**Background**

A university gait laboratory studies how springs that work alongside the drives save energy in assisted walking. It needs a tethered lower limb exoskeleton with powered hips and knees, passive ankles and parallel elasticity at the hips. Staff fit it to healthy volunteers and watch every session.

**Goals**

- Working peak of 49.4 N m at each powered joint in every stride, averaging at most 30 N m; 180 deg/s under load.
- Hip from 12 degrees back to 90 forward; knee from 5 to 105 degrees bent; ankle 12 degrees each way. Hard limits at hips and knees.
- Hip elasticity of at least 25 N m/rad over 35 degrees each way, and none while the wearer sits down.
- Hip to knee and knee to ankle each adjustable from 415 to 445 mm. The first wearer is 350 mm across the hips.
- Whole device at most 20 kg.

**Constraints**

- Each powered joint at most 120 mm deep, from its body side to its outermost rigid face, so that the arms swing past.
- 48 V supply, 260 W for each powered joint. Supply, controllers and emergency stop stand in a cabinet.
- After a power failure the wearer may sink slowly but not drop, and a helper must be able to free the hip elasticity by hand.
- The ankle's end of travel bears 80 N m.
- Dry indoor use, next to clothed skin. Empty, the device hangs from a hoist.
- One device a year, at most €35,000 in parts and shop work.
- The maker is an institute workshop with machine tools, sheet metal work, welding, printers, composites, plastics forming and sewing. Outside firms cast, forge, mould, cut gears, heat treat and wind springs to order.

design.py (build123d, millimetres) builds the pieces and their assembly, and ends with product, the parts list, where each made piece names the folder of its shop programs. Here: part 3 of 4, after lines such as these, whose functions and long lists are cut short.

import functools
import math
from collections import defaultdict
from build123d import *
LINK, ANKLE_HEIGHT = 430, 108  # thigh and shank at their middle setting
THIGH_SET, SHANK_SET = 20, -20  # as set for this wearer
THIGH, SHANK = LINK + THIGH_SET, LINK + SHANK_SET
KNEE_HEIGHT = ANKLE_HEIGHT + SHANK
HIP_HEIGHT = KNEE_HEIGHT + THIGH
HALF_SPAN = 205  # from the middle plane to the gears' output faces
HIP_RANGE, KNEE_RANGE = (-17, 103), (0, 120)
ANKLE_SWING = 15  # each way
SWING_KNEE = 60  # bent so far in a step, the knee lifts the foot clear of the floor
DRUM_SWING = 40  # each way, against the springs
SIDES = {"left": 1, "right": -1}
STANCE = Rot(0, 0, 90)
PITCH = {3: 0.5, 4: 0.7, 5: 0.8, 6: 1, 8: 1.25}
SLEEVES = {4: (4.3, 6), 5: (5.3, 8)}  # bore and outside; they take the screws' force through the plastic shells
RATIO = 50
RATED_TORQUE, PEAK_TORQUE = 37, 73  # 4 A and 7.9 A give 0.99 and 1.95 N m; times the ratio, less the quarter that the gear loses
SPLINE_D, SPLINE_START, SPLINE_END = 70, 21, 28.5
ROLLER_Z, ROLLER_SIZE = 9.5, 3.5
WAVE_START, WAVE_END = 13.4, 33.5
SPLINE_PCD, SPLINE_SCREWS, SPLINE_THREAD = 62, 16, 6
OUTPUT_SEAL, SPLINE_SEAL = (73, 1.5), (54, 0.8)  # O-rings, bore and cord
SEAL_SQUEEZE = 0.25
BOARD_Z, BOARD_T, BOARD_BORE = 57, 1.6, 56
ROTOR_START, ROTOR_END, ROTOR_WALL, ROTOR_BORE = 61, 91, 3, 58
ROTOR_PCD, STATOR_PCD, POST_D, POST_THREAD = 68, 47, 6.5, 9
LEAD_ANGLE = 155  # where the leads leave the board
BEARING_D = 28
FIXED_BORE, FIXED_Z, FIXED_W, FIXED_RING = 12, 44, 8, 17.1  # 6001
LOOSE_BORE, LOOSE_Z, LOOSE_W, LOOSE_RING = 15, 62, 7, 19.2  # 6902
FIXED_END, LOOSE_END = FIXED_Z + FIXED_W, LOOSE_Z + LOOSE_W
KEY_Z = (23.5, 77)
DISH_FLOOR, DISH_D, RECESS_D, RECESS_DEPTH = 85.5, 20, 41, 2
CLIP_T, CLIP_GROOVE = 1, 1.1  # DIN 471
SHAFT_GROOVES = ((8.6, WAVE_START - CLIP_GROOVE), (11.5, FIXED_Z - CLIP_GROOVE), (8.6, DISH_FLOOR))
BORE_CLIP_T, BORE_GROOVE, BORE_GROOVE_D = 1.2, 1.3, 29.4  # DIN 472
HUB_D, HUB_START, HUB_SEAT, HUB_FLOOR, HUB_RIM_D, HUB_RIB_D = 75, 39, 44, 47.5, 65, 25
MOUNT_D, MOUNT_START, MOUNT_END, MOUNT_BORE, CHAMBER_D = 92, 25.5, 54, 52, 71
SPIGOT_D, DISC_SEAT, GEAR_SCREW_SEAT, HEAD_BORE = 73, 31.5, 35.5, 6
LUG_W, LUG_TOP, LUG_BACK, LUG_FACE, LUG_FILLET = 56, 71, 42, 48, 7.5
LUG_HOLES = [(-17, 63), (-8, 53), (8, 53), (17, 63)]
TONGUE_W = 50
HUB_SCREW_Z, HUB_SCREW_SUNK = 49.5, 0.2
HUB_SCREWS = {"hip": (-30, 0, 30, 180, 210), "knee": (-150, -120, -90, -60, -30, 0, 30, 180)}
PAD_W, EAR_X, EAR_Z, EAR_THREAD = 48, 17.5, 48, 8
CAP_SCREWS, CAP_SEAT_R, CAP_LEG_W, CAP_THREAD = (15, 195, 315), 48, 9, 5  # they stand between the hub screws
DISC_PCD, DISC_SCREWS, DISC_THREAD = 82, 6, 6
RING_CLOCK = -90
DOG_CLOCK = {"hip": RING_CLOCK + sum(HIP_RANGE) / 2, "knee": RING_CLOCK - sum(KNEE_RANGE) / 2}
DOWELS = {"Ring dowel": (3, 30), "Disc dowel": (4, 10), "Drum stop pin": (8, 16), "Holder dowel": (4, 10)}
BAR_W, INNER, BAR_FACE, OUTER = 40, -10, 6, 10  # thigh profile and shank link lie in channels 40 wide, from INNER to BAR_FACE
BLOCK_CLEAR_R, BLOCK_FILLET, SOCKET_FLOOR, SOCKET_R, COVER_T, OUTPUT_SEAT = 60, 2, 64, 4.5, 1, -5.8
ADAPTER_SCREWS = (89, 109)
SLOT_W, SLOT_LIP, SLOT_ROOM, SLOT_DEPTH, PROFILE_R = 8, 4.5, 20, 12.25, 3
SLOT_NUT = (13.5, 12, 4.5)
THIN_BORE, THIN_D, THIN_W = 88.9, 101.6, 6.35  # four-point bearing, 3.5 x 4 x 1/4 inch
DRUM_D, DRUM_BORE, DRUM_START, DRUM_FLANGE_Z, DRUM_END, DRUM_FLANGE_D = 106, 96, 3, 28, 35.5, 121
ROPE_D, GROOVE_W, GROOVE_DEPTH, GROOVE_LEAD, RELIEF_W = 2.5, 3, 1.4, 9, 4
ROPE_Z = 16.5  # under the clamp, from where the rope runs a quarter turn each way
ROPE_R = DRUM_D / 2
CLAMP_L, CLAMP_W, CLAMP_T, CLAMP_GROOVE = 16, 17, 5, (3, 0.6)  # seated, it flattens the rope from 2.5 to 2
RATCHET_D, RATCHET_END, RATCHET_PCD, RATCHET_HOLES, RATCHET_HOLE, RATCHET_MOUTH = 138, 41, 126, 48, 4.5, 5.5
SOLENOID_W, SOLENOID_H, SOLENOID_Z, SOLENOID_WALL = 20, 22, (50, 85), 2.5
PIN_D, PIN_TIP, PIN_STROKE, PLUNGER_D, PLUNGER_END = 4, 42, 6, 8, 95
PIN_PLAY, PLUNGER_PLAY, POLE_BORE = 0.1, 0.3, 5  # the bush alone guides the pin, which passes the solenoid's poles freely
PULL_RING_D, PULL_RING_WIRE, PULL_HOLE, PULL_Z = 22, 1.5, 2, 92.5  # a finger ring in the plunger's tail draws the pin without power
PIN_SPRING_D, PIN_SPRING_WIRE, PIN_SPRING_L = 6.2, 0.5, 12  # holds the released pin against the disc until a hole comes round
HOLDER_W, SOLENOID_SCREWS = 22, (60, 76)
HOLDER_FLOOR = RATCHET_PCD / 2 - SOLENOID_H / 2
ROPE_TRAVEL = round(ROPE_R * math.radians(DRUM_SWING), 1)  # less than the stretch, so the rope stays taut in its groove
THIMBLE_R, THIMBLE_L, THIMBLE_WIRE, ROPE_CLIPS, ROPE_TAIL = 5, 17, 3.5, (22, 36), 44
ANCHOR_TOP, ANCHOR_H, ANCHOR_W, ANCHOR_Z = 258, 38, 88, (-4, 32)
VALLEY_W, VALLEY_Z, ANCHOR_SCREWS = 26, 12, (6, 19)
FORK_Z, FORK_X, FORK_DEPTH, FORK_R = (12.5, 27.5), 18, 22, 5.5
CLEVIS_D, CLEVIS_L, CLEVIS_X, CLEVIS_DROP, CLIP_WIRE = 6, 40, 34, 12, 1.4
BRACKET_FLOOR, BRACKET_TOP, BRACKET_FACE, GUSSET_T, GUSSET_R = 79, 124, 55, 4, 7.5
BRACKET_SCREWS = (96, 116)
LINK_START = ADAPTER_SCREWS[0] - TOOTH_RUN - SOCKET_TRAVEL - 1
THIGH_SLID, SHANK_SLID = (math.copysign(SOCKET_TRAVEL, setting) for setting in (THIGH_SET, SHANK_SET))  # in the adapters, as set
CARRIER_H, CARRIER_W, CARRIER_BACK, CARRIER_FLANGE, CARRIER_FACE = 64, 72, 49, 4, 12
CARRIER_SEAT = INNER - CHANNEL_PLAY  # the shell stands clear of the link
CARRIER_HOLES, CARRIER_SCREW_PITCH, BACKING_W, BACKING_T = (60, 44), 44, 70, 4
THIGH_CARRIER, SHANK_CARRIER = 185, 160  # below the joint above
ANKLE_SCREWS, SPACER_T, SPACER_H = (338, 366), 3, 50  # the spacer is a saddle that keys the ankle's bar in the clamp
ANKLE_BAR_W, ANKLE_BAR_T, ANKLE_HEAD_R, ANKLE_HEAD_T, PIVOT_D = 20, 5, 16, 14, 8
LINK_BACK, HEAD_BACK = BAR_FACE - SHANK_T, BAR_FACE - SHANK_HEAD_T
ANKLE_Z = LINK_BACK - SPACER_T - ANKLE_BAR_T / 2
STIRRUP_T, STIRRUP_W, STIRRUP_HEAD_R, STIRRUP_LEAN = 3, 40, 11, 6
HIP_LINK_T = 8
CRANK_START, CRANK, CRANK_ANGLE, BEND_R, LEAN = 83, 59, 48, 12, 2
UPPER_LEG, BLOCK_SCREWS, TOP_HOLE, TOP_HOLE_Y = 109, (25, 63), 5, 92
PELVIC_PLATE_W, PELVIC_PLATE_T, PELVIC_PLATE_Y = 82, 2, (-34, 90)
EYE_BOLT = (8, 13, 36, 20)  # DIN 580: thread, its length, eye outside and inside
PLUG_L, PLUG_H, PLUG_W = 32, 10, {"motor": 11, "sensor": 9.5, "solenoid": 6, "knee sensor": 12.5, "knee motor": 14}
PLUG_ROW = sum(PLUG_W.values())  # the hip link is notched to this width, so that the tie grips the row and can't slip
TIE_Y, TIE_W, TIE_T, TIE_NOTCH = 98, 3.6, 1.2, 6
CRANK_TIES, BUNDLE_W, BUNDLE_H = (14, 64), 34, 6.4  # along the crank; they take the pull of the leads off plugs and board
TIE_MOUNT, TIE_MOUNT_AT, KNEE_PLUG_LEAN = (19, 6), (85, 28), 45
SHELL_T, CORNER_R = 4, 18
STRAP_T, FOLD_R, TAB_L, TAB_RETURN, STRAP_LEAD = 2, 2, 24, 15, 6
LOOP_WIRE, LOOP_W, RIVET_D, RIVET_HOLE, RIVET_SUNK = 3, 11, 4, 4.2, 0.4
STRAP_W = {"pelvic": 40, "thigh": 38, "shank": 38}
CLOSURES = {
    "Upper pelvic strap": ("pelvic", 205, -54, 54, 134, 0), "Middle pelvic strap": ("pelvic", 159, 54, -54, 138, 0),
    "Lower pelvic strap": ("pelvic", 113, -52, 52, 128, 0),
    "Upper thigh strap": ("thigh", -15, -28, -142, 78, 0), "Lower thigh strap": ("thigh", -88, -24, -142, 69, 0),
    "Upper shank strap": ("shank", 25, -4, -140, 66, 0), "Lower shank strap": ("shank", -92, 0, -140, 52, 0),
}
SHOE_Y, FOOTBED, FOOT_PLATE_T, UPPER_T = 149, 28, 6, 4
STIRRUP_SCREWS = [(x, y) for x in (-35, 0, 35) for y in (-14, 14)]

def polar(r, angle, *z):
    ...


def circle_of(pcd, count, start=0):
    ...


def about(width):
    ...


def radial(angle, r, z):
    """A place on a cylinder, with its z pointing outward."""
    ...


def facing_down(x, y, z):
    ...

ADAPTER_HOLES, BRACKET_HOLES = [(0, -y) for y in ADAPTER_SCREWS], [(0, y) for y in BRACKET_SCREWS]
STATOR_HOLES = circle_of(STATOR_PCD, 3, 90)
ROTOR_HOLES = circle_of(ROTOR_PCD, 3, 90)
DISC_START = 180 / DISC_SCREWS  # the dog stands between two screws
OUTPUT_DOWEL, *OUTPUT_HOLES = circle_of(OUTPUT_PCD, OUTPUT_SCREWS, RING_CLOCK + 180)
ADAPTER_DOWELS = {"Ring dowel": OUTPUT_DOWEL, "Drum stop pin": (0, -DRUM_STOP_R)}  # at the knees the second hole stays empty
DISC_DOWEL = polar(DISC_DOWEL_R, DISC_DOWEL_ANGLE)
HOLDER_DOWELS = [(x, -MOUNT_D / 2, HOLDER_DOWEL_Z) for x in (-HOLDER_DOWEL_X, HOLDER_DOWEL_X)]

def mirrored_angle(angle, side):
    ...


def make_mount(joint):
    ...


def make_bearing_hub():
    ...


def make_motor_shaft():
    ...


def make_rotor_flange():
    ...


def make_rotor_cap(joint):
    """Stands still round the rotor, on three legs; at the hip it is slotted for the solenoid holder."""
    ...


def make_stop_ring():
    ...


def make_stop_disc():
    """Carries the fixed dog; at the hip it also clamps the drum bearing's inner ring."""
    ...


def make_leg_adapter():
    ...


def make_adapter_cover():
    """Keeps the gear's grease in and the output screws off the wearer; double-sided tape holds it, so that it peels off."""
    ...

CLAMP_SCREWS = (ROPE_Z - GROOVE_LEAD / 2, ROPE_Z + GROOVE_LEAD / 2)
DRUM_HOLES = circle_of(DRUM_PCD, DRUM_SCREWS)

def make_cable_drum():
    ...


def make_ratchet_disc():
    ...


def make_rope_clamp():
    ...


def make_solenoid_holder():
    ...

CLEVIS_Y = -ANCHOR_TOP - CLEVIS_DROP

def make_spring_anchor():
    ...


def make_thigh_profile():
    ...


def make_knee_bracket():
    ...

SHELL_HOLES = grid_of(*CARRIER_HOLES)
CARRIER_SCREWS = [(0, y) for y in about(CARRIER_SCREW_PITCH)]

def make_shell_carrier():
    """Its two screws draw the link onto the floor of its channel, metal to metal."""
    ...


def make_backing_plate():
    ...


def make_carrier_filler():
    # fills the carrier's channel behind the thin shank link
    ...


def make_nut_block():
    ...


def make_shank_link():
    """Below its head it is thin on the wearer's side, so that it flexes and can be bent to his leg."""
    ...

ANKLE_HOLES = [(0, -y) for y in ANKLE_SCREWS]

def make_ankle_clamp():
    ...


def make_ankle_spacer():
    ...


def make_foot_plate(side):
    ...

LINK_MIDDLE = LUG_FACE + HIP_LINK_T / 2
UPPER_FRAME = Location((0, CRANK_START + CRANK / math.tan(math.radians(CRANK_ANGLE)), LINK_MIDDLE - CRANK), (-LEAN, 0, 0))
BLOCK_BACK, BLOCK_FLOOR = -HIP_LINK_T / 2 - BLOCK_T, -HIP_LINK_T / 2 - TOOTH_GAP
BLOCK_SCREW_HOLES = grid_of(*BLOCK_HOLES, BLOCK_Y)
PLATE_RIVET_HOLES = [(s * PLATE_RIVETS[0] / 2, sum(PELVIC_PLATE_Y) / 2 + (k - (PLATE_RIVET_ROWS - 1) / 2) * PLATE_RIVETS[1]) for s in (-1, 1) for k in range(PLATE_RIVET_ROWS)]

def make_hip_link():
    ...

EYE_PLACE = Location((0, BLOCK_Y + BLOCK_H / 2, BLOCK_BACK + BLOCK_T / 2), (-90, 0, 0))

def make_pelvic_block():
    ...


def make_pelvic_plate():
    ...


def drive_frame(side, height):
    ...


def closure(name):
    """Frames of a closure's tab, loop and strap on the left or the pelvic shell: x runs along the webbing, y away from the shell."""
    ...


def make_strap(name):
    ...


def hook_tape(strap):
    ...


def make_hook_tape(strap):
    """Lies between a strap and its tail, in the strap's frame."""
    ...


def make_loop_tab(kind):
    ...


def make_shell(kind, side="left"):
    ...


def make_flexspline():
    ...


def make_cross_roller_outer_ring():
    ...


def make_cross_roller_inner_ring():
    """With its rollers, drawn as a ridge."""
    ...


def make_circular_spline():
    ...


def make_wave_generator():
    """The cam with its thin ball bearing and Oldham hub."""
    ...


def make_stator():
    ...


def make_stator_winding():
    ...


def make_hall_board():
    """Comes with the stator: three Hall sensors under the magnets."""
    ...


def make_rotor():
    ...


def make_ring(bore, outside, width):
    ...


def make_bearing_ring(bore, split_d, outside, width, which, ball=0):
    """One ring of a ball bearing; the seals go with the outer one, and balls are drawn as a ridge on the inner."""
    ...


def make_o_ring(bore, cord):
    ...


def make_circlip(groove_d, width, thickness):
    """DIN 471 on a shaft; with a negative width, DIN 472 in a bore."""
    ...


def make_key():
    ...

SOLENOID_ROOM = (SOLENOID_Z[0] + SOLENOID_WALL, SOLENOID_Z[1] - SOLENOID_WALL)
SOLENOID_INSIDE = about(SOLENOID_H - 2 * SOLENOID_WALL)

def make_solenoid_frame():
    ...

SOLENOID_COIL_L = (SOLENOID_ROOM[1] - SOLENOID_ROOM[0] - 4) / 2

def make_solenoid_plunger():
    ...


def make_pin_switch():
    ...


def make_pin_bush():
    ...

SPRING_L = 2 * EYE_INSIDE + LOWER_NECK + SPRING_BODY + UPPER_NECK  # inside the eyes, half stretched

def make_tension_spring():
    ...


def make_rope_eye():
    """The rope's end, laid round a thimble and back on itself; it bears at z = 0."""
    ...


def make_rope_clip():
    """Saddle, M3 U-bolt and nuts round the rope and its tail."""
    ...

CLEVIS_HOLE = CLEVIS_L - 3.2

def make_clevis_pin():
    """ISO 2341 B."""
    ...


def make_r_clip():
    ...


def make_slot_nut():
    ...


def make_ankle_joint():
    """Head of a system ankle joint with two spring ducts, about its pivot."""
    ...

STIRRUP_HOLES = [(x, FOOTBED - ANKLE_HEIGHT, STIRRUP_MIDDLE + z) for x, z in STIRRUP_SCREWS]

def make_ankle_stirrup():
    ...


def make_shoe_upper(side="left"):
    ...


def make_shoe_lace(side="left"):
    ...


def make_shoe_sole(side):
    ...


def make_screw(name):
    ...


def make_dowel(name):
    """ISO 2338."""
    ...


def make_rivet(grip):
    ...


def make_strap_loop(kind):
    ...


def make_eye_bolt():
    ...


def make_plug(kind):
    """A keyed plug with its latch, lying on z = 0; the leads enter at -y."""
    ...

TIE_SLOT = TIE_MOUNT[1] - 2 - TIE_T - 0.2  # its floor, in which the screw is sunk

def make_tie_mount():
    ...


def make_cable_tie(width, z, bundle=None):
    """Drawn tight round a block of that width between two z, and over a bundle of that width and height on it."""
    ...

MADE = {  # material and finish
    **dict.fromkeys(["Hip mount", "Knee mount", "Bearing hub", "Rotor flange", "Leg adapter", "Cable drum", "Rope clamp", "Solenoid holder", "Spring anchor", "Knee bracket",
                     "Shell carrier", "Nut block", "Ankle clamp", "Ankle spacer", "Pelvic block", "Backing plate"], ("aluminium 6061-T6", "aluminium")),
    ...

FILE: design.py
# every screw goes in with medium-strength thread lock; gear and output screws are 12.9, at 2 N m
SCREWS = {
    "Gear screw": "ISO4762 M3x12", "Output screw": "ISO4762 M3x30", "Stator screw": "ISO4762 M3x10", "Hub screw": "ISO10642 M3x12", "Stop disc screw": "ISO10642 M3x8",
    "Rotor screw": "ISO10642 M3x6", "Cap screw": "ISO7380 M3x6", "Ratchet screw": "ISO10642 M3x12", "Rope clamp screw": "ISO4762 M3x10", "Solenoid screw": "ISO10642 M3x8", "Holder screw": "ISO4762 M4x12",
    "Hip lug screw": "ISO4762 M5x14", "Knee lug screw": "ISO10642 M5x12", "Profile screw": "ISO7380 M5x12", "Anchor screw": "ISO4762 M5x16", "Shank screw": "ISO7380 M5x18",
    "Ankle screw": "ISO7380 M5x16", "Thigh carrier screw": "ISO10642 M5x16", "Shank carrier screw": "ISO10642 M5x10", "Shell screw": "ISO4762 M4x12", "Block screw": "ISO7380 M5x16",
    "Hip link screw, thread lock": "ISO7380 M6x20", "Foot plate screw": "ISO10642 M4x10", "Tie mount screw": "ISO10642 M3x6",
}
WASHERS = {"Lug washer": (5.3, 10, 1), "Link washer": (6.4, 12, 1.6)}
ASSEMBLED = defaultdict(list)  # piece: (place, body, unit) of each copy


def fit(piece, body, unit, frame, *places):
    ASSEMBLED[piece] += [(frame * place, body, unit) for place in places or [Pos()]]


def placed(piece, shape=None):
    shape = shape or make_screw(SCREWS[piece])
    return [STANCE * place * shape for place, _, _ in ASSEMBLED[piece]]


def copies(unit, *pieces):
    return [f"{piece}-{k + 1}" for piece in pieces for k, (_, _, its) in enumerate(ASSEMBLED[piece]) if its == unit]


def one(unit, piece):
    return copies(unit, piece)[0]


def point(frame, *p):
    return [round(v, 3) for v in (STANCE * frame * Pos(*p)).position]


def way(frame, *v):
    return [round(c, 5) for c in ((STANCE * frame * Pos(*v)).position - (STANCE * frame).position).normalized()]


def fit_drive(side, joint, frame, fixed, output):
    unit, rotor = f"{side} {joint}", f"{side} {joint} rotor"
    for piece in (f"{joint.capitalize()} mount", "Bearing hub", "Stator", "Stator winding", "Hall board", "Circular spline", "Cross roller inner ring"):
        fit(piece, fixed, unit, frame)
    for piece in ("Motor shaft", "Rotor flange", "Rotor", "Wave generator"):
        fit(piece, rotor, unit, frame)
    for piece in ("Flexspline", "Cross roller outer ring", "Leg adapter", "Adapter cover"):
        fit(piece, output, unit, frame)
    for bearing, z in (("Fixed bearing", FIXED_Z), ("Floating bearing", LOOSE_Z)):
        fit(f"{bearing} inner ring", rotor, unit, frame, Pos(0, 0, z))
        fit(f"{bearing} outer ring", fixed, unit, frame, Pos(0, 0, z))
    fit("Shaft key", rotor, unit, frame, *[Pos(0, 0, z) for z in KEY_Z])
    fit("End circlip", rotor, unit, frame, Pos(0, 0, WAVE_START - CLIP_T), Pos(0, 0, DISH_FLOOR))
    fit("Shaft circlip", rotor, unit, frame, Pos(0, 0, FIXED_Z - CLIP_T))
    fit("Bore circlip", fixed, unit, frame, Pos(0, 0, FIXED_Z - BORE_CLIP_T))
    fit("Output seal", output, unit, frame, Pos(0, 0, OUTPUT_SEAL[1] * (1 - SEAL_SQUEEZE) / 2))
    fit("Spline seal", fixed, unit, frame, Pos(0, 0, SPLINE_END - SPLINE_SEAL[1] * (1 - SEAL_SQUEEZE) / 2))
    dog = frame * Rot(0, 0, mirrored_angle(DOG_CLOCK[joint], side))
    fit("Stop disc", fixed, unit, dog)
    fit("Stop disc screw", fixed, unit, dog, *[facing_down(*p, SPLINE_END) for p in circle_of(DISC_PCD, DISC_SCREWS, DISC_START)])
    fit("Disc dowel", fixed, unit, dog, Pos(*DISC_DOWEL, SPLINE_END))
    fit("Stop ring", output, unit, frame, Rot(0, 0, RING_CLOCK))
    fit("Ring dowel", output, unit, frame, Pos(*OUTPUT_DOWEL, OUTPUT_SEAT))
    fit("Gear screw", fixed, unit, frame, *[Pos(*p, GEAR_SCREW_SEAT) for p in circle_of(SPLINE_PCD, SPLINE_SCREWS)])
    fit("Output screw", output, unit, frame, *[facing_down(*p, OUTPUT_SEAT) for p in OUTPUT_HOLES])
    fit("Stator screw", fixed, unit, frame, *[facing_down(*p, HUB_SEAT) for p in STATOR_HOLES])
    fit("Rotor screw", rotor, unit, frame, *[facing_down(*p, ROTOR_END - ROTOR_WALL) for p in ROTOR_HOLES])
    fit("Hub screw", fixed, unit, frame, *[radial(a, MOUNT_D / 2 - HUB_SCREW_SUNK, HUB_SCREW_Z) for a in HUB_SCREWS[joint]])
    fit(f"{joint.capitalize()} rotor cap", fixed, unit, frame)
    fit("Cap screw", fixed, unit, frame, *[radial(a, CAP_SEAT_R, HUB_SCREW_Z) for a in CAP_SCREWS])


ROPE_ENDS = {"front": 1, "rear": -1}


def rope_line(side, end):
    """In the hip drive's frame: where the rope leaves the drum, and a frame at the spring's lower eye whose z points there."""
    s = -SIDES[side] * ROPE_ENDS[end]
    pin = Vector(CLEVIS_X, CLEVIS_Y)
    angle = math.degrees(math.atan2(pin.Y, pin.X) + math.acos(ROPE_R / pin.length))
    leaves = Vector(s * polar(ROPE_R, angle)[0], polar(ROPE_R, angle)[1], ROPE_Z + s * GROOVE_LEAD * (90 - angle) / 360)
    pin = Vector(s * CLEVIS_X, CLEVIS_Y, sum(FORK_Z) / 2)
    along = (leaves - pin).normalized()
    return leaves, Location(Plane(pin - along * CLEVIS_D / 2, x_dir=along.cross(Vector(0, 0, s)), z_dir=along))


def fit_spring(side, frame):
    unit, thigh, drum = f"{side} hip", f"{side} thigh", f"{side} drum"
    fit("Drum bearing inner ring", "pelvis", unit, frame, Pos(0, 0, DISC_SEAT))
    fit("Drum bearing outer ring", drum, unit, frame, Pos(0, 0, DISC_SEAT))
    fit("Cable drum", drum, unit, frame)
    fit("Drum stop pin", thigh, unit, frame, Pos(*ADAPTER_DOWELS["Drum stop pin"], INNER + COVER_T))
    fit("Ratchet disc", drum, unit, frame)
    fit("Ratchet screw", drum, unit, frame, *[Pos(*p, RATCHET_END) for p in DRUM_HOLES])
    fit("Rope clamp", drum, unit, frame, radial(90, DRUM_D / 2, ROPE_Z))
    fit("Rope clamp screw", drum, unit, frame, *[radial(90, DRUM_D / 2 + CLAMP_T, z) for z in CLAMP_SCREWS])
    fit("Solenoid holder", "pelvis", unit, frame)
    fit("Holder screw", "pelvis", unit, frame, *[Location((x, -HOLDER_FLOOR, EAR_Z), (90, 0, 0)) for x in (-EAR_X, EAR_X)])
    fit("Solenoid screw", "pelvis", unit, frame, *[Location((0, -MOUNT_D / 2, z), (-90, 0, 0)) for z in SOLENOID_SCREWS])
    solenoid = frame * Pos(0, -RATCHET_PCD / 2)
    fit("Solenoid frame", "pelvis", unit, solenoid)
    fit("Solenoid coil", "pelvis", unit, solenoid, Pos(0, 0, SOLENOID_ROOM[0]), Pos(0, 0, SOLENOID_ROOM[1] - SOLENOID_COIL_L))
    fit("Solenoid plunger", f"{side} clutch pin", unit, solenoid)
    fit("Solenoid pin switch", "pelvis", unit, solenoid)
    fit("Pin bush", "pelvis", unit, solenoid, Pos(0, 0, LUG_BACK))
    fit("Pull ring", f"{side} clutch pin", unit, solenoid, Pos(0, (PULL_RING_WIRE - PULL_RING_D) / 2 - 0.1, PULL_Z))
    fit("Holder dowel", "pelvis", unit, frame, *[Location(p, (90, 0, 0)) * Pos(0, 0, -DOWELS["Holder dowel"][1] / 2) for p in HOLDER_DOWELS])
    fit("Solenoid spring", "pelvis", unit, solenoid, Pos(0, 0, SOLENOID_ROOM[1] - PIN_SPRING_L))
    fit("Spring anchor", thigh, thigh, frame)
    fit("Anchor screw", thigh, thigh, frame, *[Pos(0, -ANCHOR_TOP - y, VALLEY_Z) for y in ANCHOR_SCREWS])
    for end, s in ROPE_ENDS.items():
        line, rope = frame * rope_line(side, end)[1], f"{side} {end} rope"
        pin = frame * Pos(-SIDES[side] * s * CLEVIS_X, CLEVIS_Y, ANCHOR_Z[0])
        fit("Clevis pin", thigh, rope, pin)
        fit("R-clip", thigh, rope, pin, Location((0, 0, CLEVIS_HOLE), (0, 0, 0)))
        fit("Tension spring", thigh, rope, line)
        fit("Rope eye", rope, rope, line, Pos(0, 0, SPRING_L))
        fit("Rope clip", rope, rope, line, *[Pos(0, 0, SPRING_L + z) for z in ROPE_CLIPS])


def fit_closures(kind, body, unit, frame, mirrored=False):
    """On the right leg each closure is the left one's, upside down."""
    def hand(place):
        plane, flip = Plane(place), lambda v: Vector(v.X, -v.Y, v.Z)
        return Location(Plane(flip(plane.origin), x_dir=flip(plane.x_dir), z_dir=-flip(plane.z_dir))) if mirrored else place

    size = "Wide" if kind == "pelvic" else "Narrow"
    for name in (n for n in CLOSURES if CLOSURES[n][0] == kind):
        tab, loop, strap = map(hand, closure(name))
        fit(f"{size} loop tab", body, unit, frame, tab)
        fit(f"{size} strap loop", body, unit, frame, loop)
        fit(name, body, unit, frame, strap)
        fit(hook_tape(name), body, unit, frame, strap)
        fit("Rivet", body, unit, frame, *[p * Location((0, STRAP_T - RIVET_SUNK, 0), (-90, 0, 0)) for p in (tab, strap)])

def fit_shell(side, kind, frame):
    body = f"{side} {kind}"
    shell = frame * Pos(0, 0, CARRIER_SEAT) * drive_frame(side, 0).inverse() * Pos(0, SIDES[side] * HALF_SPAN) * Rot(SIDES[side] * LEAN, 0, 0)
    fit("Shell carrier", body, body, frame)
    fit("Backing plate", body, body, frame, Pos(0, 0, CARRIER_SEAT - SHELL_T - BACKING_T))
    fit("Shell sleeve", body, body, frame, *[Pos(*p, CARRIER_SEAT - SHELL_T) for p in SHELL_HOLES])
    fit("Shell screw", body, body, frame, *[Pos(*p, CARRIER_SEAT + CARRIER_FLANGE) for p in SHELL_HOLES])
    fit(f"{kind.capitalize()} carrier screw", body, body, frame, *[Pos(*p, CARRIER_FACE) for p in CARRIER_SCREWS])
    fit(f"{side.capitalize()} {kind} shell", body, body, shell)
    fit_closures(kind, body, body, shell, side == "right")


PELVIC_PLUGS, KNEE_PLUGS = tuple(PLUG_W), ("motor", "sensor")
CRANK_FRAME = Location((0, CRANK_START, LINK_MIDDLE), (-CRANK_ANGLE, 0, 0))


def fit_plugs(body, unit, frame, kinds, tie):
    x = -sum(PLUG_W[k] for k in kinds) / 2
    for kind in kinds:
        fit(f"{kind.capitalize()} plug", body, unit, frame, Pos(x + PLUG_W[kind] / 2, 0, 0))
        x += PLUG_W[kind]
    fit(tie, body, unit, frame)


def fit_leg(side):
    hip, knee, s = drive_frame(side, HIP_HEIGHT), drive_frame(side, KNEE_HEIGHT), SIDES[side]
    thigh, shank, foot, top = f"{side} thigh", f"{side} shank", f"{side} foot", f"{side} pelvis"
    fit_drive(side, "hip", hip, "pelvis", thigh)
    fit_drive(side, "knee", knee, thigh, shank)
    fit_spring(side, hip)

    upper = hip * UPPER_FRAME
    fit("Hip link", "pelvis", top, hip)
    fit("Lug washer", "pelvis", top, hip, *[Pos(*p, LUG_FACE + HIP_LINK_T) for p in LUG_HOLES])
    fit("Hip lug screw", "pelvis", top, hip, *[Pos(*p, LUG_FACE + HIP_LINK_T + WASHERS["Lug washer"][2]) for p in LUG_HOLES])
    fit("Link washer", "pelvis", top, upper, *[Pos(0, y, HIP_LINK_T / 2) for y in BLOCK_SCREWS])
    fit("Hip link screw, thread lock", "pelvis", top, upper, *[Pos(0, y, HIP_LINK_T / 2 + WASHERS["Link washer"][2]) for y in BLOCK_SCREWS])
    fit("Pelvic block", "pelvis", top, upper)
    fit("Eye bolt", "pelvis", top, upper, EYE_PLACE)
    inside = BLOCK_BACK - SHELL_T - PELVIC_PLATE_T
    fit("Pelvic plate", "pelvis", top, upper, Pos(0, 0, inside))
    fit("Block sleeve", "pelvis", top, upper, *[Pos(*p, BLOCK_BACK - SHELL_T) for p in BLOCK_SCREW_HOLES])
    fit("Block screw", "pelvis", top, upper, *[facing_down(*p, inside) for p in BLOCK_SCREW_HOLES])
    fit("Rivet", "pelvis", top, upper, *[Pos(*p, BLOCK_BACK) for p in PLATE_RIVET_HOLES])
    fit_plugs("pelvis", top, upper * Pos(0, TIE_Y, HIP_LINK_T / 2), PELVIC_PLUGS, "Hip cable tie")
    fit("Crank cable tie", "pelvis", top, hip * CRANK_FRAME, *[Pos(0, y, HIP_LINK_T / 2) for y in CRANK_TIES])

    ends = [*ADAPTER_SCREWS, *(THIGH - y for y in BRACKET_SCREWS)]
    nuts = sorted([*ends, *(THIGH_CARRIER + y for _, y in CARRIER_SCREWS), *(ANCHOR_TOP + y for y in ANCHOR_SCREWS)])
    fit("Thigh profile", thigh, thigh, hip, Location((0, -LINK_START - THIGH_SLID, 0), (90, 0, 0)))
    fit("Slot nut", thigh, thigh, hip, *[Pos(0, -y, BAR_FACE - SLOT_LIP) for y in nuts])
    fit("Profile screw", thigh, thigh, hip, *[Pos(0, -y, OUTER) for y in ends])
    fit("Knee bracket", thigh, thigh, knee)
    fit("Knee lug screw", thigh, thigh, knee, *[Pos(*p, BRACKET_FACE) for p in LUG_HOLES])
    fit_shell(side, "thigh", hip * Pos(0, -THIGH_CARRIER))
    front = knee * Location((-s * TONGUE_W / 2, *TIE_MOUNT_AT), (0, -90 * s, -KNEE_PLUG_LEAN * s))
    fit("Tie mount", thigh, thigh, front)
    fit("Tie mount screw", thigh, thigh, front, Pos(0, 0, TIE_SLOT))
    fit_plugs(thigh, thigh, front * Pos(0, 0, TIE_MOUNT[1]), KNEE_PLUGS, "Knee cable tie")

    lower = knee * Pos(0, -SHANK_SET)
    fit("Shank link", shank, shank, knee, Pos(0, -SHANK_SLID, HEAD_BACK))
    fit("Shank screw", shank, shank, knee, *[Pos(*p, OUTER) for p in ADAPTER_HOLES])
    fit("Nut block", shank, shank, knee)
    fit("Ankle screw", shank, shank, lower, *[Pos(*p, OUTER) for p in ANKLE_HOLES])
    for piece in ("Ankle clamp", "Ankle spacer"):
        fit(piece, shank, shank, lower)
    fit("Carrier filler", shank, shank, knee, Pos(0, -SHANK_CARRIER))
    fit_shell(side, "shank", knee * Pos(0, -SHANK_CARRIER))

    ankle, shoe = knee * Pos(0, -SHANK, ANKLE_Z), Pos(0, s * SHOE_Y)
    fit("Ankle joint", shank, foot, ankle)
    fit("Ankle stirrup", foot, foot, ankle)
    fit(f"{side.capitalize()} foot plate", foot, foot, shoe, Pos(0, 0, FOOTBED))
    fit("Foot plate screw", foot, foot, shoe, *[Pos(*p, FOOTBED + FOOT_PLATE_T) for p in STIRRUP_SCREWS])
    for part in ("sole", "upper", "lace"):
        fit(f"{side.capitalize()} shoe {part}", foot, foot, shoe)


if __name__ == "__main__":
    for side in SIDES:
        fit_leg(side)
    fit("Pelvic shell", "pelvis", "pelvis", Pos(0, 0, HIP_HEIGHT))
    fit_closures("pelvic", "pelvis", "pelvis", Pos(0, 0, HIP_HEIGHT))

    assembly = Compound(children=[
        *placed("Pelvic shell", make_shell("pelvic")),  # Pelvic shell
        *placed("Pelvic plate", make_pelvic_plate()),  # Pelvic plate
        *placed("Pelvic block", make_pelvic_block()),  # Pelvic block
        *placed("Eye bolt", make_eye_bolt()),  # Eye bolt
        *placed("Hip link", make_hip_link()),  # Hip link
        *placed("Hip mount", make_mount("hip")),  # Hip mount
        *placed("Knee mount", make_mount("knee")),  # Knee mount
        *placed("Bearing hub", make_bearing_hub()),  # Bearing hub
        *placed("Motor shaft", make_motor_shaft()),  # Motor shaft
        *placed("Rotor flange", make_rotor_flange()),  # Rotor flange
        *placed("Stator", make_stator()),  # Stator
        *placed("Stator winding", make_stator_winding()),  # Stator winding
        *placed("Hall board", make_hall_board()),  # Hall board
        *placed("Rotor", make_rotor()),  # Rotor
        *placed("Hip rotor cap", make_rotor_cap("hip")),  # Hip rotor cap
        *placed("Knee rotor cap", make_rotor_cap("knee")),  # Knee rotor cap
        *placed("Fixed bearing inner ring", make_bearing_ring(FIXED_BORE, FIXED_RING, BEARING_D, FIXED_W, "inner")),  # Fixed bearing inner ring
        *placed("Fixed bearing outer ring", make_bearing_ring(FIXED_BORE, FIXED_RING, BEARING_D, FIXED_W, "outer")),  # Fixed bearing outer ring
        *placed("Floating bearing inner ring", make_bearing_ring(LOOSE_BORE, LOOSE_RING, BEARING_D, LOOSE_W, "inner")),  # Floating bearing inner ring
        *placed("Floating bearing outer ring", make_bearing_ring(LOOSE_BORE, LOOSE_RING, BEARING_D, LOOSE_W, "outer")),  # Floating bearing outer ring
        *placed("Drum bearing inner ring", make_bearing_ring(THIN_BORE, THIN_BORE + 4, THIN_D, THIN_W, "inner", ball=3)),  # Drum bearing inner ring
        *placed("Drum bearing outer ring", make_bearing_ring(THIN_BORE, THIN_BORE + 4, THIN_D, THIN_W, "outer", ball=3)),  # Drum bearing outer ring
        *placed("Shaft key", make_key()),  # Shaft key
        *placed("End circlip", make_circlip(SHAFT_GROOVES[0][0], 1.7, CLIP_T)),  # End circlip
        *placed("Shaft circlip", make_circlip(SHAFT_GROOVES[1][0], 1.8, CLIP_T)),  # Shaft circlip
        *placed("Bore circlip", make_circlip(BORE_GROOVE_D, -2.2, BORE_CLIP_T)),  # Bore circlip
        *placed("Wave generator", make_wave_generator()),  # Wave generator
        *placed("Circular spline", make_circular_spline()),  # Circular spline
        *placed("Cross roller inner ring", make_cross_roller_inner_ring()),  # Cross roller inner ring
        *placed("Cross roller outer ring", make_cross_roller_outer_ring()),  # Cross roller outer ring
        *placed("Flexspline", make_flexspline()),  # Flexspline
        *placed("Output seal", make_o_ring(*OUTPUT_SEAL)),  # Output seal
        *placed("Spline seal", make_o_ring(*SPLINE_SEAL)),  # Spline seal
        *placed("Stop ring", make_stop_ring()),  # Stop ring
        *placed("Stop disc", make_stop_disc()),  # Stop disc
        *placed("Ring dowel", make_dowel("Ring dowel")),  # Ring dowel
        *placed("Disc dowel", make_dowel("Disc dowel")),  # Disc dowel
        *placed("Drum stop pin", make_dowel("Drum stop pin")),  # Drum stop pin
        *placed("Leg adapter", make_leg_adapter()),  # Leg adapter
        *placed("Adapter cover", make_adapter_cover()),  # Adapter cover
        *placed("Cable drum", make_cable_drum()),  # Cable drum
        *placed("Ratchet disc", make_ratchet_disc()),  # Ratchet disc
        *placed("Rope clamp", make_rope_clamp()),  # Rope clamp
        *placed("Solenoid holder", make_solenoid_holder()),  # Solenoid holder
        *placed("Solenoid frame", make_solenoid_frame()),  # Solenoid frame
        *placed("Solenoid coil", make_ring(PLUNGER_D + PLUNGER_PLAY, 2 * SOLENOID_INSIDE[1], SOLENOID_COIL_L)),  # Solenoid coil
        *placed("Solenoid plunger", make_solenoid_plunger()),  # Solenoid plunger
        *placed("Solenoid spring", make_ring(PIN_SPRING_D - 2 * PIN_SPRING_WIRE, PIN_SPRING_D, PIN_SPRING_L)),  # Solenoid spring
        *placed("Solenoid pin switch", make_pin_switch()),  # Solenoid pin switch
        *placed("Pin bush", make_pin_bush()),  # Pin bush
        *placed("Pull ring", make_o_ring(PULL_RING_D - 2 * PULL_RING_WIRE, PULL_RING_WIRE)),  # Pull ring
        *placed("Holder dowel", make_dowel("Holder dowel")),  # Holder dowel
        *placed("Rope eye", make_rope_eye()),  # Rope eye
        *placed("Rope clip", make_rope_clip()),  # Rope clip
        *placed("Tension spring", make_tension_spring()),  # Tension spring
        *placed("Clevis pin", make_clevis_pin()),  # Clevis pin
        *placed("R-clip", make_r_clip()),  # R-clip
        *placed("Spring anchor", make_spring_anchor()),  # Spring anchor
        *placed("Thigh profile", make_thigh_profile()),  # Thigh profile
        *placed("Slot nut", make_slot_nut()),  # Slot nut
        *placed("Knee bracket", make_knee_bracket()),  # Knee bracket
        *placed("Shell carrier", make_shell_carrier()),  # Shell carrier
        *placed("Backing plate", make_backing_plate()),  # Backing plate
        *placed("Carrier filler", make_carrier_filler()),  # Carrier filler
        *placed("Shank link", make_shank_link()),  # Shank link
        *placed("Nut block", make_nut_block()),  # Nut block
        *placed("Ankle clamp", make_ankle_clamp()),  # Ankle clamp
        *placed("Ankle spacer", make_ankle_spacer()),  # Ankle spacer
        *placed("Ankle joint", make_ankle_joint()),  # Ankle joint
        *placed("Ankle stirrup", make_ankle_stirrup()),  # Ankle stirrup
        *placed("Left thigh shell", make_shell("thigh")),  # Left thigh shell
        *placed("Right thigh shell", make_shell("thigh", "right")),  # Right thigh shell
        *placed("Left shank shell", make_shell("shank")),  # Left shank shell
        *placed("Right shank shell", make_shell("shank", "right")),  # Right shank shell
        *placed("Left foot plate", make_foot_plate("left")),  # Left foot plate
        *placed("Right foot plate", make_foot_plate("right")),  # Right foot plate
        *placed("Left shoe sole", make_shoe_sole("left")),  # Left shoe sole
        *placed("Right shoe sole", make_shoe_sole("right")),  # Right shoe sole
        *placed("Left shoe upper", make_shoe_upper("left")),  # Left shoe upper
        *placed("Right shoe upper", make_shoe_upper("right")),  # Right shoe upper
        *placed("Left shoe lace", make_shoe_lace()),  # Left shoe lace
        *placed("Right shoe lace", make_shoe_lace("right")),  # Right shoe lace
        *placed("Upper pelvic strap", make_strap("Upper pelvic strap")),  # Upper pelvic strap
        *placed("Middle pelvic strap", make_strap("Middle pelvic strap")),  # Middle pelvic strap
        *placed("Lower pelvic strap", make_strap("Lower pelvic strap")),  # Lower pelvic strap
        *placed("Upper thigh strap", make_strap("Upper thigh strap")),  # Upper thigh strap
        *placed("Lower thigh strap", make_strap("Lower thigh strap")),  # Lower thigh strap
        *placed("Upper shank strap", make_strap("Upper shank strap")),  # Upper shank strap
        *placed("Lower shank strap", make_strap("Lower shank strap")),  # Lower shank strap
        *placed("Upper pelvic hook tape", make_hook_tape("Upper pelvic strap")),  # Upper pelvic hook tape
        *placed("Middle pelvic hook tape", make_hook_tape("Middle pelvic strap")),  # Middle pelvic hook tape
        *placed("Lower pelvic hook tape", make_hook_tape("Lower pelvic strap")),  # Lower pelvic hook tape
        *placed("Upper thigh hook tape", make_hook_tape("Upper thigh strap")),  # Upper thigh hook tape
        *placed("Lower thigh hook tape", make_hook_tape("Lower thigh strap")),  # Lower thigh hook tape
        *placed("Upper shank hook tape", make_hook_tape("Upper shank strap")),  # Upper shank hook tape
        *placed("Lower shank hook tape", make_hook_tape("Lower shank strap")),  # Lower shank hook tape
        *placed("Wide loop tab", make_loop_tab("pelvic")),  # Wide loop tab
        *placed("Narrow loop tab", make_loop_tab("thigh")),  # Narrow loop tab
        *placed("Wide strap loop", make_strap_loop("pelvic")),  # Wide strap loop
        *placed("Narrow strap loop", make_strap_loop("thigh")),  # Narrow strap loop
        *placed("Rivet", make_rivet(SHELL_T + STRAP_T)),  # Rivet
        *placed("Motor plug", make_plug("motor")),  # Motor plug
        *placed("Sensor plug", make_plug("sensor")),  # Sensor plug
        *placed("Solenoid plug", make_plug("solenoid")),  # Solenoid plug
        *placed("Knee motor plug", make_plug("knee motor")),  # Knee motor plug
        *placed("Knee sensor plug", make_plug("knee sensor")),  # Knee sensor plug
        *placed("Hip cable tie", make_cable_tie(PLUG_ROW, (-HIP_LINK_T, PLUG_H))),  # Hip cable tie
        *placed("Crank cable tie", make_cable_tie(LUG_W, (-HIP_LINK_T, 0), (BUNDLE_W, BUNDLE_H))),  # Crank cable tie
        *placed("Knee cable tie", make_cable_tie(sum(PLUG_W[k] for k in KNEE_PLUGS), (-2, PLUG_H))),  # Knee cable tie
        *placed("Tie mount", make_tie_mount()),  # Tie mount
        *placed("Lug washer", make_ring(*WASHERS["Lug washer"])),  # Lug washer
        *placed("Link washer", make_ring(*WASHERS["Link washer"])),  # Link washer
        *placed("Shell sleeve", make_ring(*SLEEVES[4], SHELL_T)),  # Shell sleeve
        *placed("Block sleeve", make_ring(*SLEEVES[5], SHELL_T)),  # Block sleeve
        *placed("Gear screw"),  # Gear screw
        *placed("Output screw"),  # Output screw
        *placed("Stator screw"),  # Stator screw
        *placed("Hub screw"),  # Hub screw
        *placed("Stop disc screw"),  # Stop disc screw
        *placed("Rotor screw"),  # Rotor screw
        *placed("Cap screw"),  # Cap screw
        *placed("Ratchet screw"),  # Ratchet screw
        *placed("Rope clamp screw"),  # Rope clamp screw
        *placed("Solenoid screw"),  # Solenoid screw
        *placed("Holder screw"),  # Holder screw
        *placed("Hip lug screw"),  # Hip lug screw
        *placed("Knee lug screw"),  # Knee lug screw
        *placed("Profile screw"),  # Profile screw
        *placed("Anchor screw"),  # Anchor screw
        *placed("Shank screw"),  # Shank screw
        *placed("Ankle screw"),  # Ankle screw
        *placed("Thigh carrier screw"),  # Thigh carrier screw
        *placed("Shank carrier screw"),  # Shank carrier screw
        *placed("Tie mount screw"),  # Tie mount screw
        *placed("Shell screw"),  # Shell screw
        *placed("Block screw"),  # Block screw
        *placed("Hip link screw, thread lock"),  # Hip link screw, thread lock
        *placed("Foot plate screw"),  # Foot plate screw
    ])

    # ------------------------------------------------------------ bought pieces
    def tapped(d, starts, along):
        return [{"male": False, "d": d, "pitch": PITCH[d], "from": list(p), "to": list(Vector(p) + Vector(along))} for p in starts]

    GEAR = "strain wave reducer SHG-20-50-2SO, high-torque type, size 20, ratio 50, with crossed roller bearing (22 kN static, 515 N m)"
    MOTOR = "frameless flat BLDC motor 90 mm, 48 V 260 W, 0.99 N m at 4 A, with Hall sensors as its encoder"
    THIN = "thin section four-point ball bearing 88.9 x 101.6 x 6.35"
    SOLENOID = "bistable latching solenoid 24 V 30 W pulse, 6 mm stroke, 4 mm pin of 60 HRC with a cross hole and a 5 V Hall switch, pushed out by a spring of 0.3 N/mm, free length 28"
    ANKLE = "orthotic system ankle joint 20 mm with two spring units and stirrup"
    steel = lambda name, grams, finish="steel", **more: {"bought": name, "material": "steel", "finish": finish, "grams": grams, **more}
    bought = {
        "Flexspline": steel(GEAR, 80), "Cross roller outer ring": steel(GEAR, 290, "blackened steel"), "Cross roller inner ring": steel(GEAR, 200), "Wave generator": steel(GEAR, 145),
        "Circular spline": steel(GEAR, 95, threads=tapped(3, [(*p, SPLINE_END) for p in circle_of(SPLINE_PCD, SPLINE_SCREWS)], (0, 0, -SPLINE_THREAD))),
        "Stator": steel(MOTOR, 345, threads=tapped(3, [(*p, HUB_FLOOR) for p in STATOR_HOLES], (0, 0, POST_THREAD))), "Rotor": steel(MOTOR, 292),
        "Stator winding": {"bought": MOTOR, "material": "copper", "finish": "copper", "grams": 162}, "Hall board": {"bought": MOTOR, "material": "FR4", "finish": "#2f6b35 plastic", "grams": 15},
        **{f"Fixed bearing {ring} ring": {"bought": "BEARING 6001"} for ring in ("inner", "outer")},
        **{f"Floating bearing {ring} ring": {"bought": "BEARING 6902"} for ring in ("inner", "outer")},
        "Drum bearing inner ring": steel(THIN, 30), "Drum bearing outer ring": steel(THIN, 42),
        "Shaft key": steel("parallel key DIN 6885 A 3x3x12", 0.8),
        "End circlip": steel("circlip DIN 471 9x1", 0.4, "blackened steel", flexible=True), "Shaft circlip": steel("circlip DIN 471 12x1", 0.5, "blackened steel", flexible=True),
        "Bore circlip": steel("circlip DIN 472 28x1.2", 1.8, "blackened steel", flexible=True),
        "Output seal": {"bought": "ORING 73x1.5", "material": "rubber NBR"}, "Spline seal": {"bought": "ORING 54x0.8", "material": "rubber NBR"},
        "Solenoid frame": steel(SOLENOID, 45, "zinc steel", threads=tapped(3, [(0, SOLENOID_H / 2, z) for z in SOLENOID_SCREWS], (0, -SOLENOID_WALL, 0))),
        "Solenoid coil": {"bought": SOLENOID, "material": "copper", "finish": "black plastic", "grams": 15}, "Solenoid plunger": steel(SOLENOID, 12),
        "Solenoid spring": {**steel(SOLENOID, 0.4), "material": "spring steel"},
        "Solenoid pin switch": {"bought": SOLENOID, "material": "PA6", "finish": "black plastic", "grams": 1},
        "Pin bush": steel("hardened drill bush DIN 179 A 4.1 x 8", 2.3), "Pull ring": steel("split key ring 22 x 1.5", 1, "stainless steel"),
        "Tension spring": {"bought": "tension spring 3.6 x 26, 28 coils, coned ends with eyes of 12 mm mean diameter, no initial tension, shot peened, 5.5 N/mm, free length 132, EN 10270-1 DH",
                           "material": "spring steel", "finish": "blackened steel", "grams": 164},
        "Rope eye": steel("end of the 2.5 mm wire rope on a thimble DIN 6899", 5, "stainless steel"), "Rope clip": steel("stainless wire rope clip 3 mm, light pattern, M3", 8, "stainless steel"),
        "Clevis pin": steel("clevis pin ISO 2341 B 6x40", 10, "zinc steel"), "R-clip": steel("R-clip for a 6 mm pin, 1.4 mm wire", 1, "zinc steel", flexible=True),
        "Slot nut": steel("slot nut, slot 8, M5", 5, "zinc steel", threads=tapped(5, [(0, 0, 2)], (0, 0, -2 - SLOT_NUT[2]))),
        "Eye bolt": steel("eye bolt DIN 580 M8", 50, "zinc steel", threads=[{"male": True, "d": EYE_BOLT[0], "pitch": PITCH[8], "from": [0, 0, 0], "to": [0, 0, -EYE_BOLT[1]]}]),
        "Ankle joint": steel(ANKLE, 170, "blackened steel", threads=tapped(5, [(0, LINK - y, ANKLE_BAR_T / 2) for y in ANKLE_SCREWS], (0, 0, -ANKLE_BAR_T))),
        "Ankle stirrup": steel(ANKLE, 120, "blackened steel", threads=tapped(4, STIRRUP_HOLES, (0, -STIRRUP_T, 0))),
        "Rivet": {"bought": "RIVET 4x6", "finish": "nickel"},
        **{f"{kind.capitalize()} plug": {"bought": name, "material": "PA6", "finish": finish, "grams": 4} for kind, name, finish in (
            ("motor", "keyed plug and socket with strain relief, 4 poles, 4.2 mm pitch, 9 A", "white plastic"),
            ("sensor", "keyed plug and socket with strain relief, 6 poles, 3 mm pitch", "white plastic"),
            ("knee motor", "keyed plug and socket with strain relief, 6 poles, 4.2 mm pitch, 9 A", "white plastic"),
            ("knee sensor", "keyed plug and socket with strain relief, 8 poles, 3 mm pitch", "white plastic"),
            ("solenoid", "keyed plug and socket, 5 poles, 5 A", "#a9dcb0 plastic"))},
        **{f"{place} cable tie": {"bought": "cable tie 3.6 x 290", "material": "PA6", "finish": "white plastic", "grams": 1, "flexible": True} for place in ("Hip", "Crank", "Knee")},
        "Tie mount": {"bought": "screw-on cable tie mount 19 x 19, M3", "material": "PA6", "finish": "white plastic", "grams": 2},
        **{piece: {"bought": f"ISO2338 {d}x{length}"} for piece, (d, length) in DOWELS.items()},
        **{piece: steel(f"spacer sleeve {SLEEVES[size][1]} x {SLEEVES[size][0]} x {SHELL_T}", grams, "zinc steel") for piece, size, grams in (("Shell sleeve", 4, 0.4), ("Block sleeve", 5, 0.9))},
        **{hook_tape(strap): {"bought": f"sew-on hook tape {STRAP_W[kind]} mm", "material": "fabric", "finish": "black fabric", "grams": 1} for strap, (kind, *_) in CLOSURES.items()},
        "Lug washer": {"bought": "ISO7089 M5"}, "Link washer": {"bought": "ISO7089 M6"},
        **{piece: {"bought": name} for piece, name in SCREWS.items()},
    }
    for piece in ("Hub screw", "Ratchet screw", "Rotor screw", "Hip lug screw", "Profile screw", "Anchor screw", "Shank screw", "Ankle screw", "Hip link screw, thread lock",
                  "Thigh carrier screw", "Shank carrier screw"):
        bought[piece]["finish"] = "zinc steel"
    for size, kind in (("Wide", "pelvic"), ("Narrow", "thigh")):
        chafe = f"orthotic strap chafe {STRAP_W[kind]} mm, sewn webbing tab with a 3 mm wire loop"
        bought[f"{size} strap loop"] = steel(chafe, 7, "stainless steel")
        bought[f"{size} loop tab"] = {"bought": chafe, "material": "fabric", "finish": "black fabric", "grams": 3}
    for side in SIDES:
        shoe = {"bought": f"running shoe, size 45, {side}"}
        bought[f"{side.capitalize()} shoe sole"] = {**shoe, "material": "foam", "finish": "#ece4e0 plastic", "grams": 190}
        bought[f"{side.capitalize()} shoe upper"] = {**shoe, "material": "fabric", "finish": "#d3cb3c fabric", "inside": "#1d2050 fabric", "grams": 115}
        bought[f"{side.capitalize()} shoe lace"] = {**shoe, "material": "fabric", "finish": "#7a1e28 fabric", "grams": 5}
    made = {piece: {"folder": piece.lower().replace(" ", "_"), "material": material, "finish": finish} for piece, (material, finish) in MADE.items()}
    made["Pelvic block"]["threads"] = tapped(EYE_BOLT[0], [EYE_PLACE.position], (0, -EYE_BOLT[1] - 2, 0))

    # ------------------------------------------------------------ bodies, joins and joints
    WEARER, bodies = Pos(), {"pelvis": []}
    for piece, its in ASSEMBLED.items():
        for k, (_, body, _) in enumerate(its):
            bodies.setdefault(body, []).append(f"{piece}-{k + 1}")

    # the length settings of thigh, shank and hip link, and the anchor's, are clamped by screws and are no joints here
    PLUGS = [f"{kind.capitalize()} plug" for kind in PLUG_W]
    joins, joints, couples, stops, drives, springs = [], [], [], [], [], []
    for side, s in SIDES.items():
        hip, thigh, shank, foot = drive_frame(side, HIP_HEIGHT), f"{side} thigh", f"{side} shank", f"{side} foot"
        for joint, height, on, moves, flexion, limits in (("hip", HIP_HEIGHT, "pelvis", thigh, -1, HIP_RANGE), ("knee", KNEE_HEIGHT, thigh, shank, 1, KNEE_RANGE)):
            unit, frame = f"{side} {joint}", drive_frame(side, height)
            axis = {"type": "hinge", "on": on, "axis": way(WEARER, 0, flexion, 0)}
            joints += [{"name": unit, **axis, "moves": moves, "at": point(frame, 0, 0, ROLLER_Z), "range": list(limits)},
                       {"name": f"{unit} rotor", **axis, "moves": f"{unit} rotor", "at": point(frame, 0, 0, FIXED_END)}]
            # the circular spline stands still, so the flexspline turns against the wave generator
            couples.append({"follows": f"{unit} rotor", "drive": unit, "ratio": -RATIO, "between": copies(unit, "Wave generator", "Flexspline"), "unit": True})
            stops += [{"joint": unit, "at": end, "between": copies(unit, "Stop ring", "Stop disc")} for end in limits]
            drives.append({"joint": unit, "by": copies(unit, "Stator", "Rotor"), "rated": RATED_TORQUE, "peak": PEAK_TORQUE, "speed": 212, "brake": False})
            joins += [[*copies(unit, f"{bearing} bearing inner ring", "Motor shaft"), "press"] for bearing in ("Fixed", "Floating")]
            joins += [[clip, one(unit, "Motor shaft"), "snap"] for clip in copies(unit, "End circlip", "Shaft circlip")]
            joins += [[*copies(unit, dowel, seat), "press"] for dowel, seat in (("Ring dowel", "Leg adapter"), ("Disc dowel", f"{joint.capitalize()} mount"))]
            joins += [[*copies(unit, "Bore circlip", "Bearing hub"), "snap"], [*copies(unit, "Adapter cover", "Leg adapter"), "glue"]]  # the cover is taped on
        unit = f"{side} hip"
        joints += [
            # the ankle's own springs centre it; it goes through its range while the leg swings
            {"name": f"{side} ankle", "type": "hinge", "on": shank, "moves": foot, "at": point(hip, 0, -THIGH - SHANK, ANKLE_Z), "axis": way(WEARER, 0, -1, 0),
             "range": [-ANKLE_SWING, ANKLE_SWING], "holds_by": copies(foot, "Ankle stirrup", "Ankle joint"), "after": {f"{side} knee": SWING_KNEE}},
            # the drum runs on the hip mount, but its swing counts from the thigh, where the two springs centre it; the clutch pin locks it to the pelvis
            {"name": f"{side} drum", "type": "hinge", "on": thigh, "moves": f"{side} drum", "at": point(hip, 0, 0, DISC_SEAT + THIN_W / 2), "axis": way(WEARER, 0, -1, 0),
             "range": [-DRUM_SWING, DRUM_SWING], "holds_by": "load"},
            {"name": f"{side} clutch", "type": "slide", "on": "pelvis", "moves": f"{side} clutch pin", "at": point(hip, 0, -RATCHET_PCD / 2, sum(SOLENOID_Z) / 2), "axis": way(hip, 0, 0, -1),
             "range": [0, PIN_STROKE], "holds_by": copies(unit, "Solenoid plunger", "Solenoid frame")}]
        joins += [[pin, one(unit, seat), "press"] for piece, seat in (("Drum stop pin", "Leg adapter"), ("Holder dowel", "Hip mount"), ("Pin bush", "Solenoid holder")) for pin in copies(unit, piece)]
        joins.append([*copies(unit, "Pull ring", "Solenoid plunger"), "linked"])
        stops += [{"joint": f"{side} drum", "at": end, "between": copies(unit, "Cable drum", "Drum stop pin")} for end in (-DRUM_SWING, DRUM_SWING)]
        stops += [{"joint": f"{side} clutch", "at": end, "between": copies(unit, "Solenoid plunger", "Solenoid frame")} for end in (0, PIN_STROKE)]
        springs.append({"copy": one(unit, "Solenoid spring"), "from": ["pelvis", point(hip, 0, -RATCHET_PCD / 2, SOLENOID_ROOM[1])],
                        "to": [f"{side} clutch pin", point(hip, 0, -RATCHET_PCD / 2, SOLENOID_ROOM[1] - PIN_SPRING_L)]})
        for end, e in ROPE_ENDS.items():
            rope, line = f"{side} {end} rope", hip * rope_line(side, end)[1]
            joints.append({"name": rope, "type": "slide", "on": thigh, "moves": rope, "at": point(line, 0, 0, SPRING_L), "axis": way(line, 0, 0, 1),
                           "range": [-ROPE_TRAVEL, ROPE_TRAVEL], "slack": True})
            couples.append({"follows": rope, "drive": f"{side} drum", "ratio": e * ROPE_TRAVEL / DRUM_SWING, "cable": True})
            springs.append({"copy": one(rope, "Tension spring"), "from": [thigh, point(line, 0, 0, 0)], "to": [rope, point(line, 0, 0, SPRING_L)]})
            joins += [[*copies(rope, "R-clip", "Clevis pin"), "snap"], *[[clip, one(rope, "Rope eye"), "clamp"] for clip in copies(rope, "Rope clip")]]
        for unit, tie, post in ((f"{side} pelvis", "Hip cable tie", "Hip link"), (thigh, "Knee cable tie", "Tie mount")):
            joins += [[one(unit, tie), held, "tie"] for held in copies(unit, post, *PLUGS)]
        joins += [[tie, one(f"{side} pelvis", "Hip link"), "tie"] for tie in copies(f"{side} pelvis", "Crank cable tie")]
        joins += [[*copies(foot, f"{side.capitalize()} foot plate", "Ankle stirrup"), "glue"], [*copies(shank, "Carrier filler", "Shell carrier"), "glue"]]

    def closure_copies(unit, kind):
        size = "Wide" if kind == "pelvic" else "Narrow"
        straps = [n for n in CLOSURES if CLOSURES[n][0] == kind]
        return zip(copies(unit, f"{size} loop tab"), copies(unit, f"{size} strap loop"), copies(unit, *straps), copies(unit, *map(hook_tape, straps)))

    for unit, kind in [("pelvis", "pelvic")] + [(f"{side} {kind}", kind) for side in SIDES for kind in ("thigh", "shank")]:
        webbing = [part for tab, _, strap, _ in closure_copies(unit, kind) for part in (tab, strap)]
        shell = one(unit, "Pelvic shell" if kind == "pelvic" else f"{unit.capitalize()} shell")
        joins += [[rivet, held, "stake"] for rivet, part in zip(copies(unit, "Rivet"), webbing) for held in (part, shell)]
        joins += [[tape, strap, "sew"] for _, _, strap, tape in closure_copies(unit, kind)]

    # ------------------------------------------------------------ cables
    # The controllers, the relay boards, the fuses and the emergency stop are in a cabinet; its tether ends at the ten plugs on the hip links.
    # 48 V, held to 4 A on average and 7.9 A at the peak, for each motor: from its controller by a motor plug and three phase leads of 1 mm2; a knee's go on through a grey cable.
    # 5 V, 30 mA for each Hall board (three sensors and a thermistor): from the same controller by a sensor plug and three twisted pairs; a knee's go on through a grey cable.
    # 24 V, 1.25 A pulses of either sign for each solenoid: from its relay board by a solenoid plug and a red and a blue lead.
    # 5 V, 5 mA for each solenoid's pin switch: from the control box by the same plug and a black cable of three cores.
    # The tether is tied to the eye bolts. On a hip link no two plugs are alike; the left link has their pin halves and the right their socket halves.
    # There are no holding brakes, output encoders or fans: a joint counts its Hall steps from a hard stop, which it finds at 1 A while the frame hangs empty.
    # The emergency stop, a fault, a loss of mains or a separate watch on the joints' speed drops a contactor. It cuts the 48 V, and its break contacts short each motor's phases through 0.5 ohm each:
    # that brakes the rotor itself, ahead of the gear, from full speed within 8 degrees at a knee and 15 at a hip, and then lets the wearer sink slowly.
    # The controller ends each move 2 degrees short of a stop, and holds the speed to 35 degrees a second plus 10 for each degree that is left to it. So
    # a joint that is cut off meets its stop at under 40 degrees a second, with 95 N m of the 127 that the gear bears. The same holds for the drum's stops:
    # the pin switch gives the hip angle at which the pin went in, and sitting waits until both switches report the pins out.
    # 5 V and 24 V stay on through a stop, from a buffer battery. The count goes on, and the relay boards pulse each pin until it is out, which it is once the thigh
    # is back where it locked. With all power off, a helper pulls the ring on the plunger: 15 N with the thigh there, about 120 N in mid-stride.
    LEADS = [("motor", 1.8, "red", -1), ("motor", 1.8, "black", 0), ("motor", 1.8, "white", 1), ("sensor", 1.6, "blue", -1), ("sensor", 1.6, "green", 0), ("sensor", 1.6, "yellow", 1)]
    LEAD_PITCH, PLUG_ENTRY, GREY_D = 2.4, PLUG_L / 2 - 8, {"motor": 6, "sensor": 5}
    TIED_X, TIED_PITCH = {"motor": -15.5, "sensor": -13.5, "solenoid": -11.5, "knee sensor": 8.4, "knee motor": 14}, 2  # side by side under the crank's ties

    def stop(body, frame, p, heading):
        return [body, point(frame, *p), way(frame, *heading)]

    def cable(d, colour, through):
        return {"d": d, "finish": f"{colour} plastic", "through": through}

    def plug_frame(unit, kind):
        return next(place for place, _, its in ASSEMBLED[f"{kind.capitalize()} plug"] if its == unit)

    def under_ties(crank, kind, layer, ties=CRANK_TIES):
        return [stop("pelvis", crank, (TIED_X[kind], y + along, (HIP_LINK_T + BUNDLE_H) / 2 + layer * TIED_PITCH), (0, 1, 0)) for y in ties for along in about(TIE_W)]

    def into_plug(body, plug, x=0, end=-1, up=0):
        return [stop(body, plug, (x, end * reach, PLUG_H / 2 + up), (0, -end, 0)) for reach in (PLUG_L / 2 + 3, PLUG_ENTRY)]

    def from_board(body, frame, across):
        notch = frame * Rot(0, 0, LEAD_ANGLE)
        return [stop(body, notch, (39.5, across, BOARD_Z), (0, 0, -1)), stop(body, notch, (45.5, across, 51), (1, 0, 0))]

    cables = []
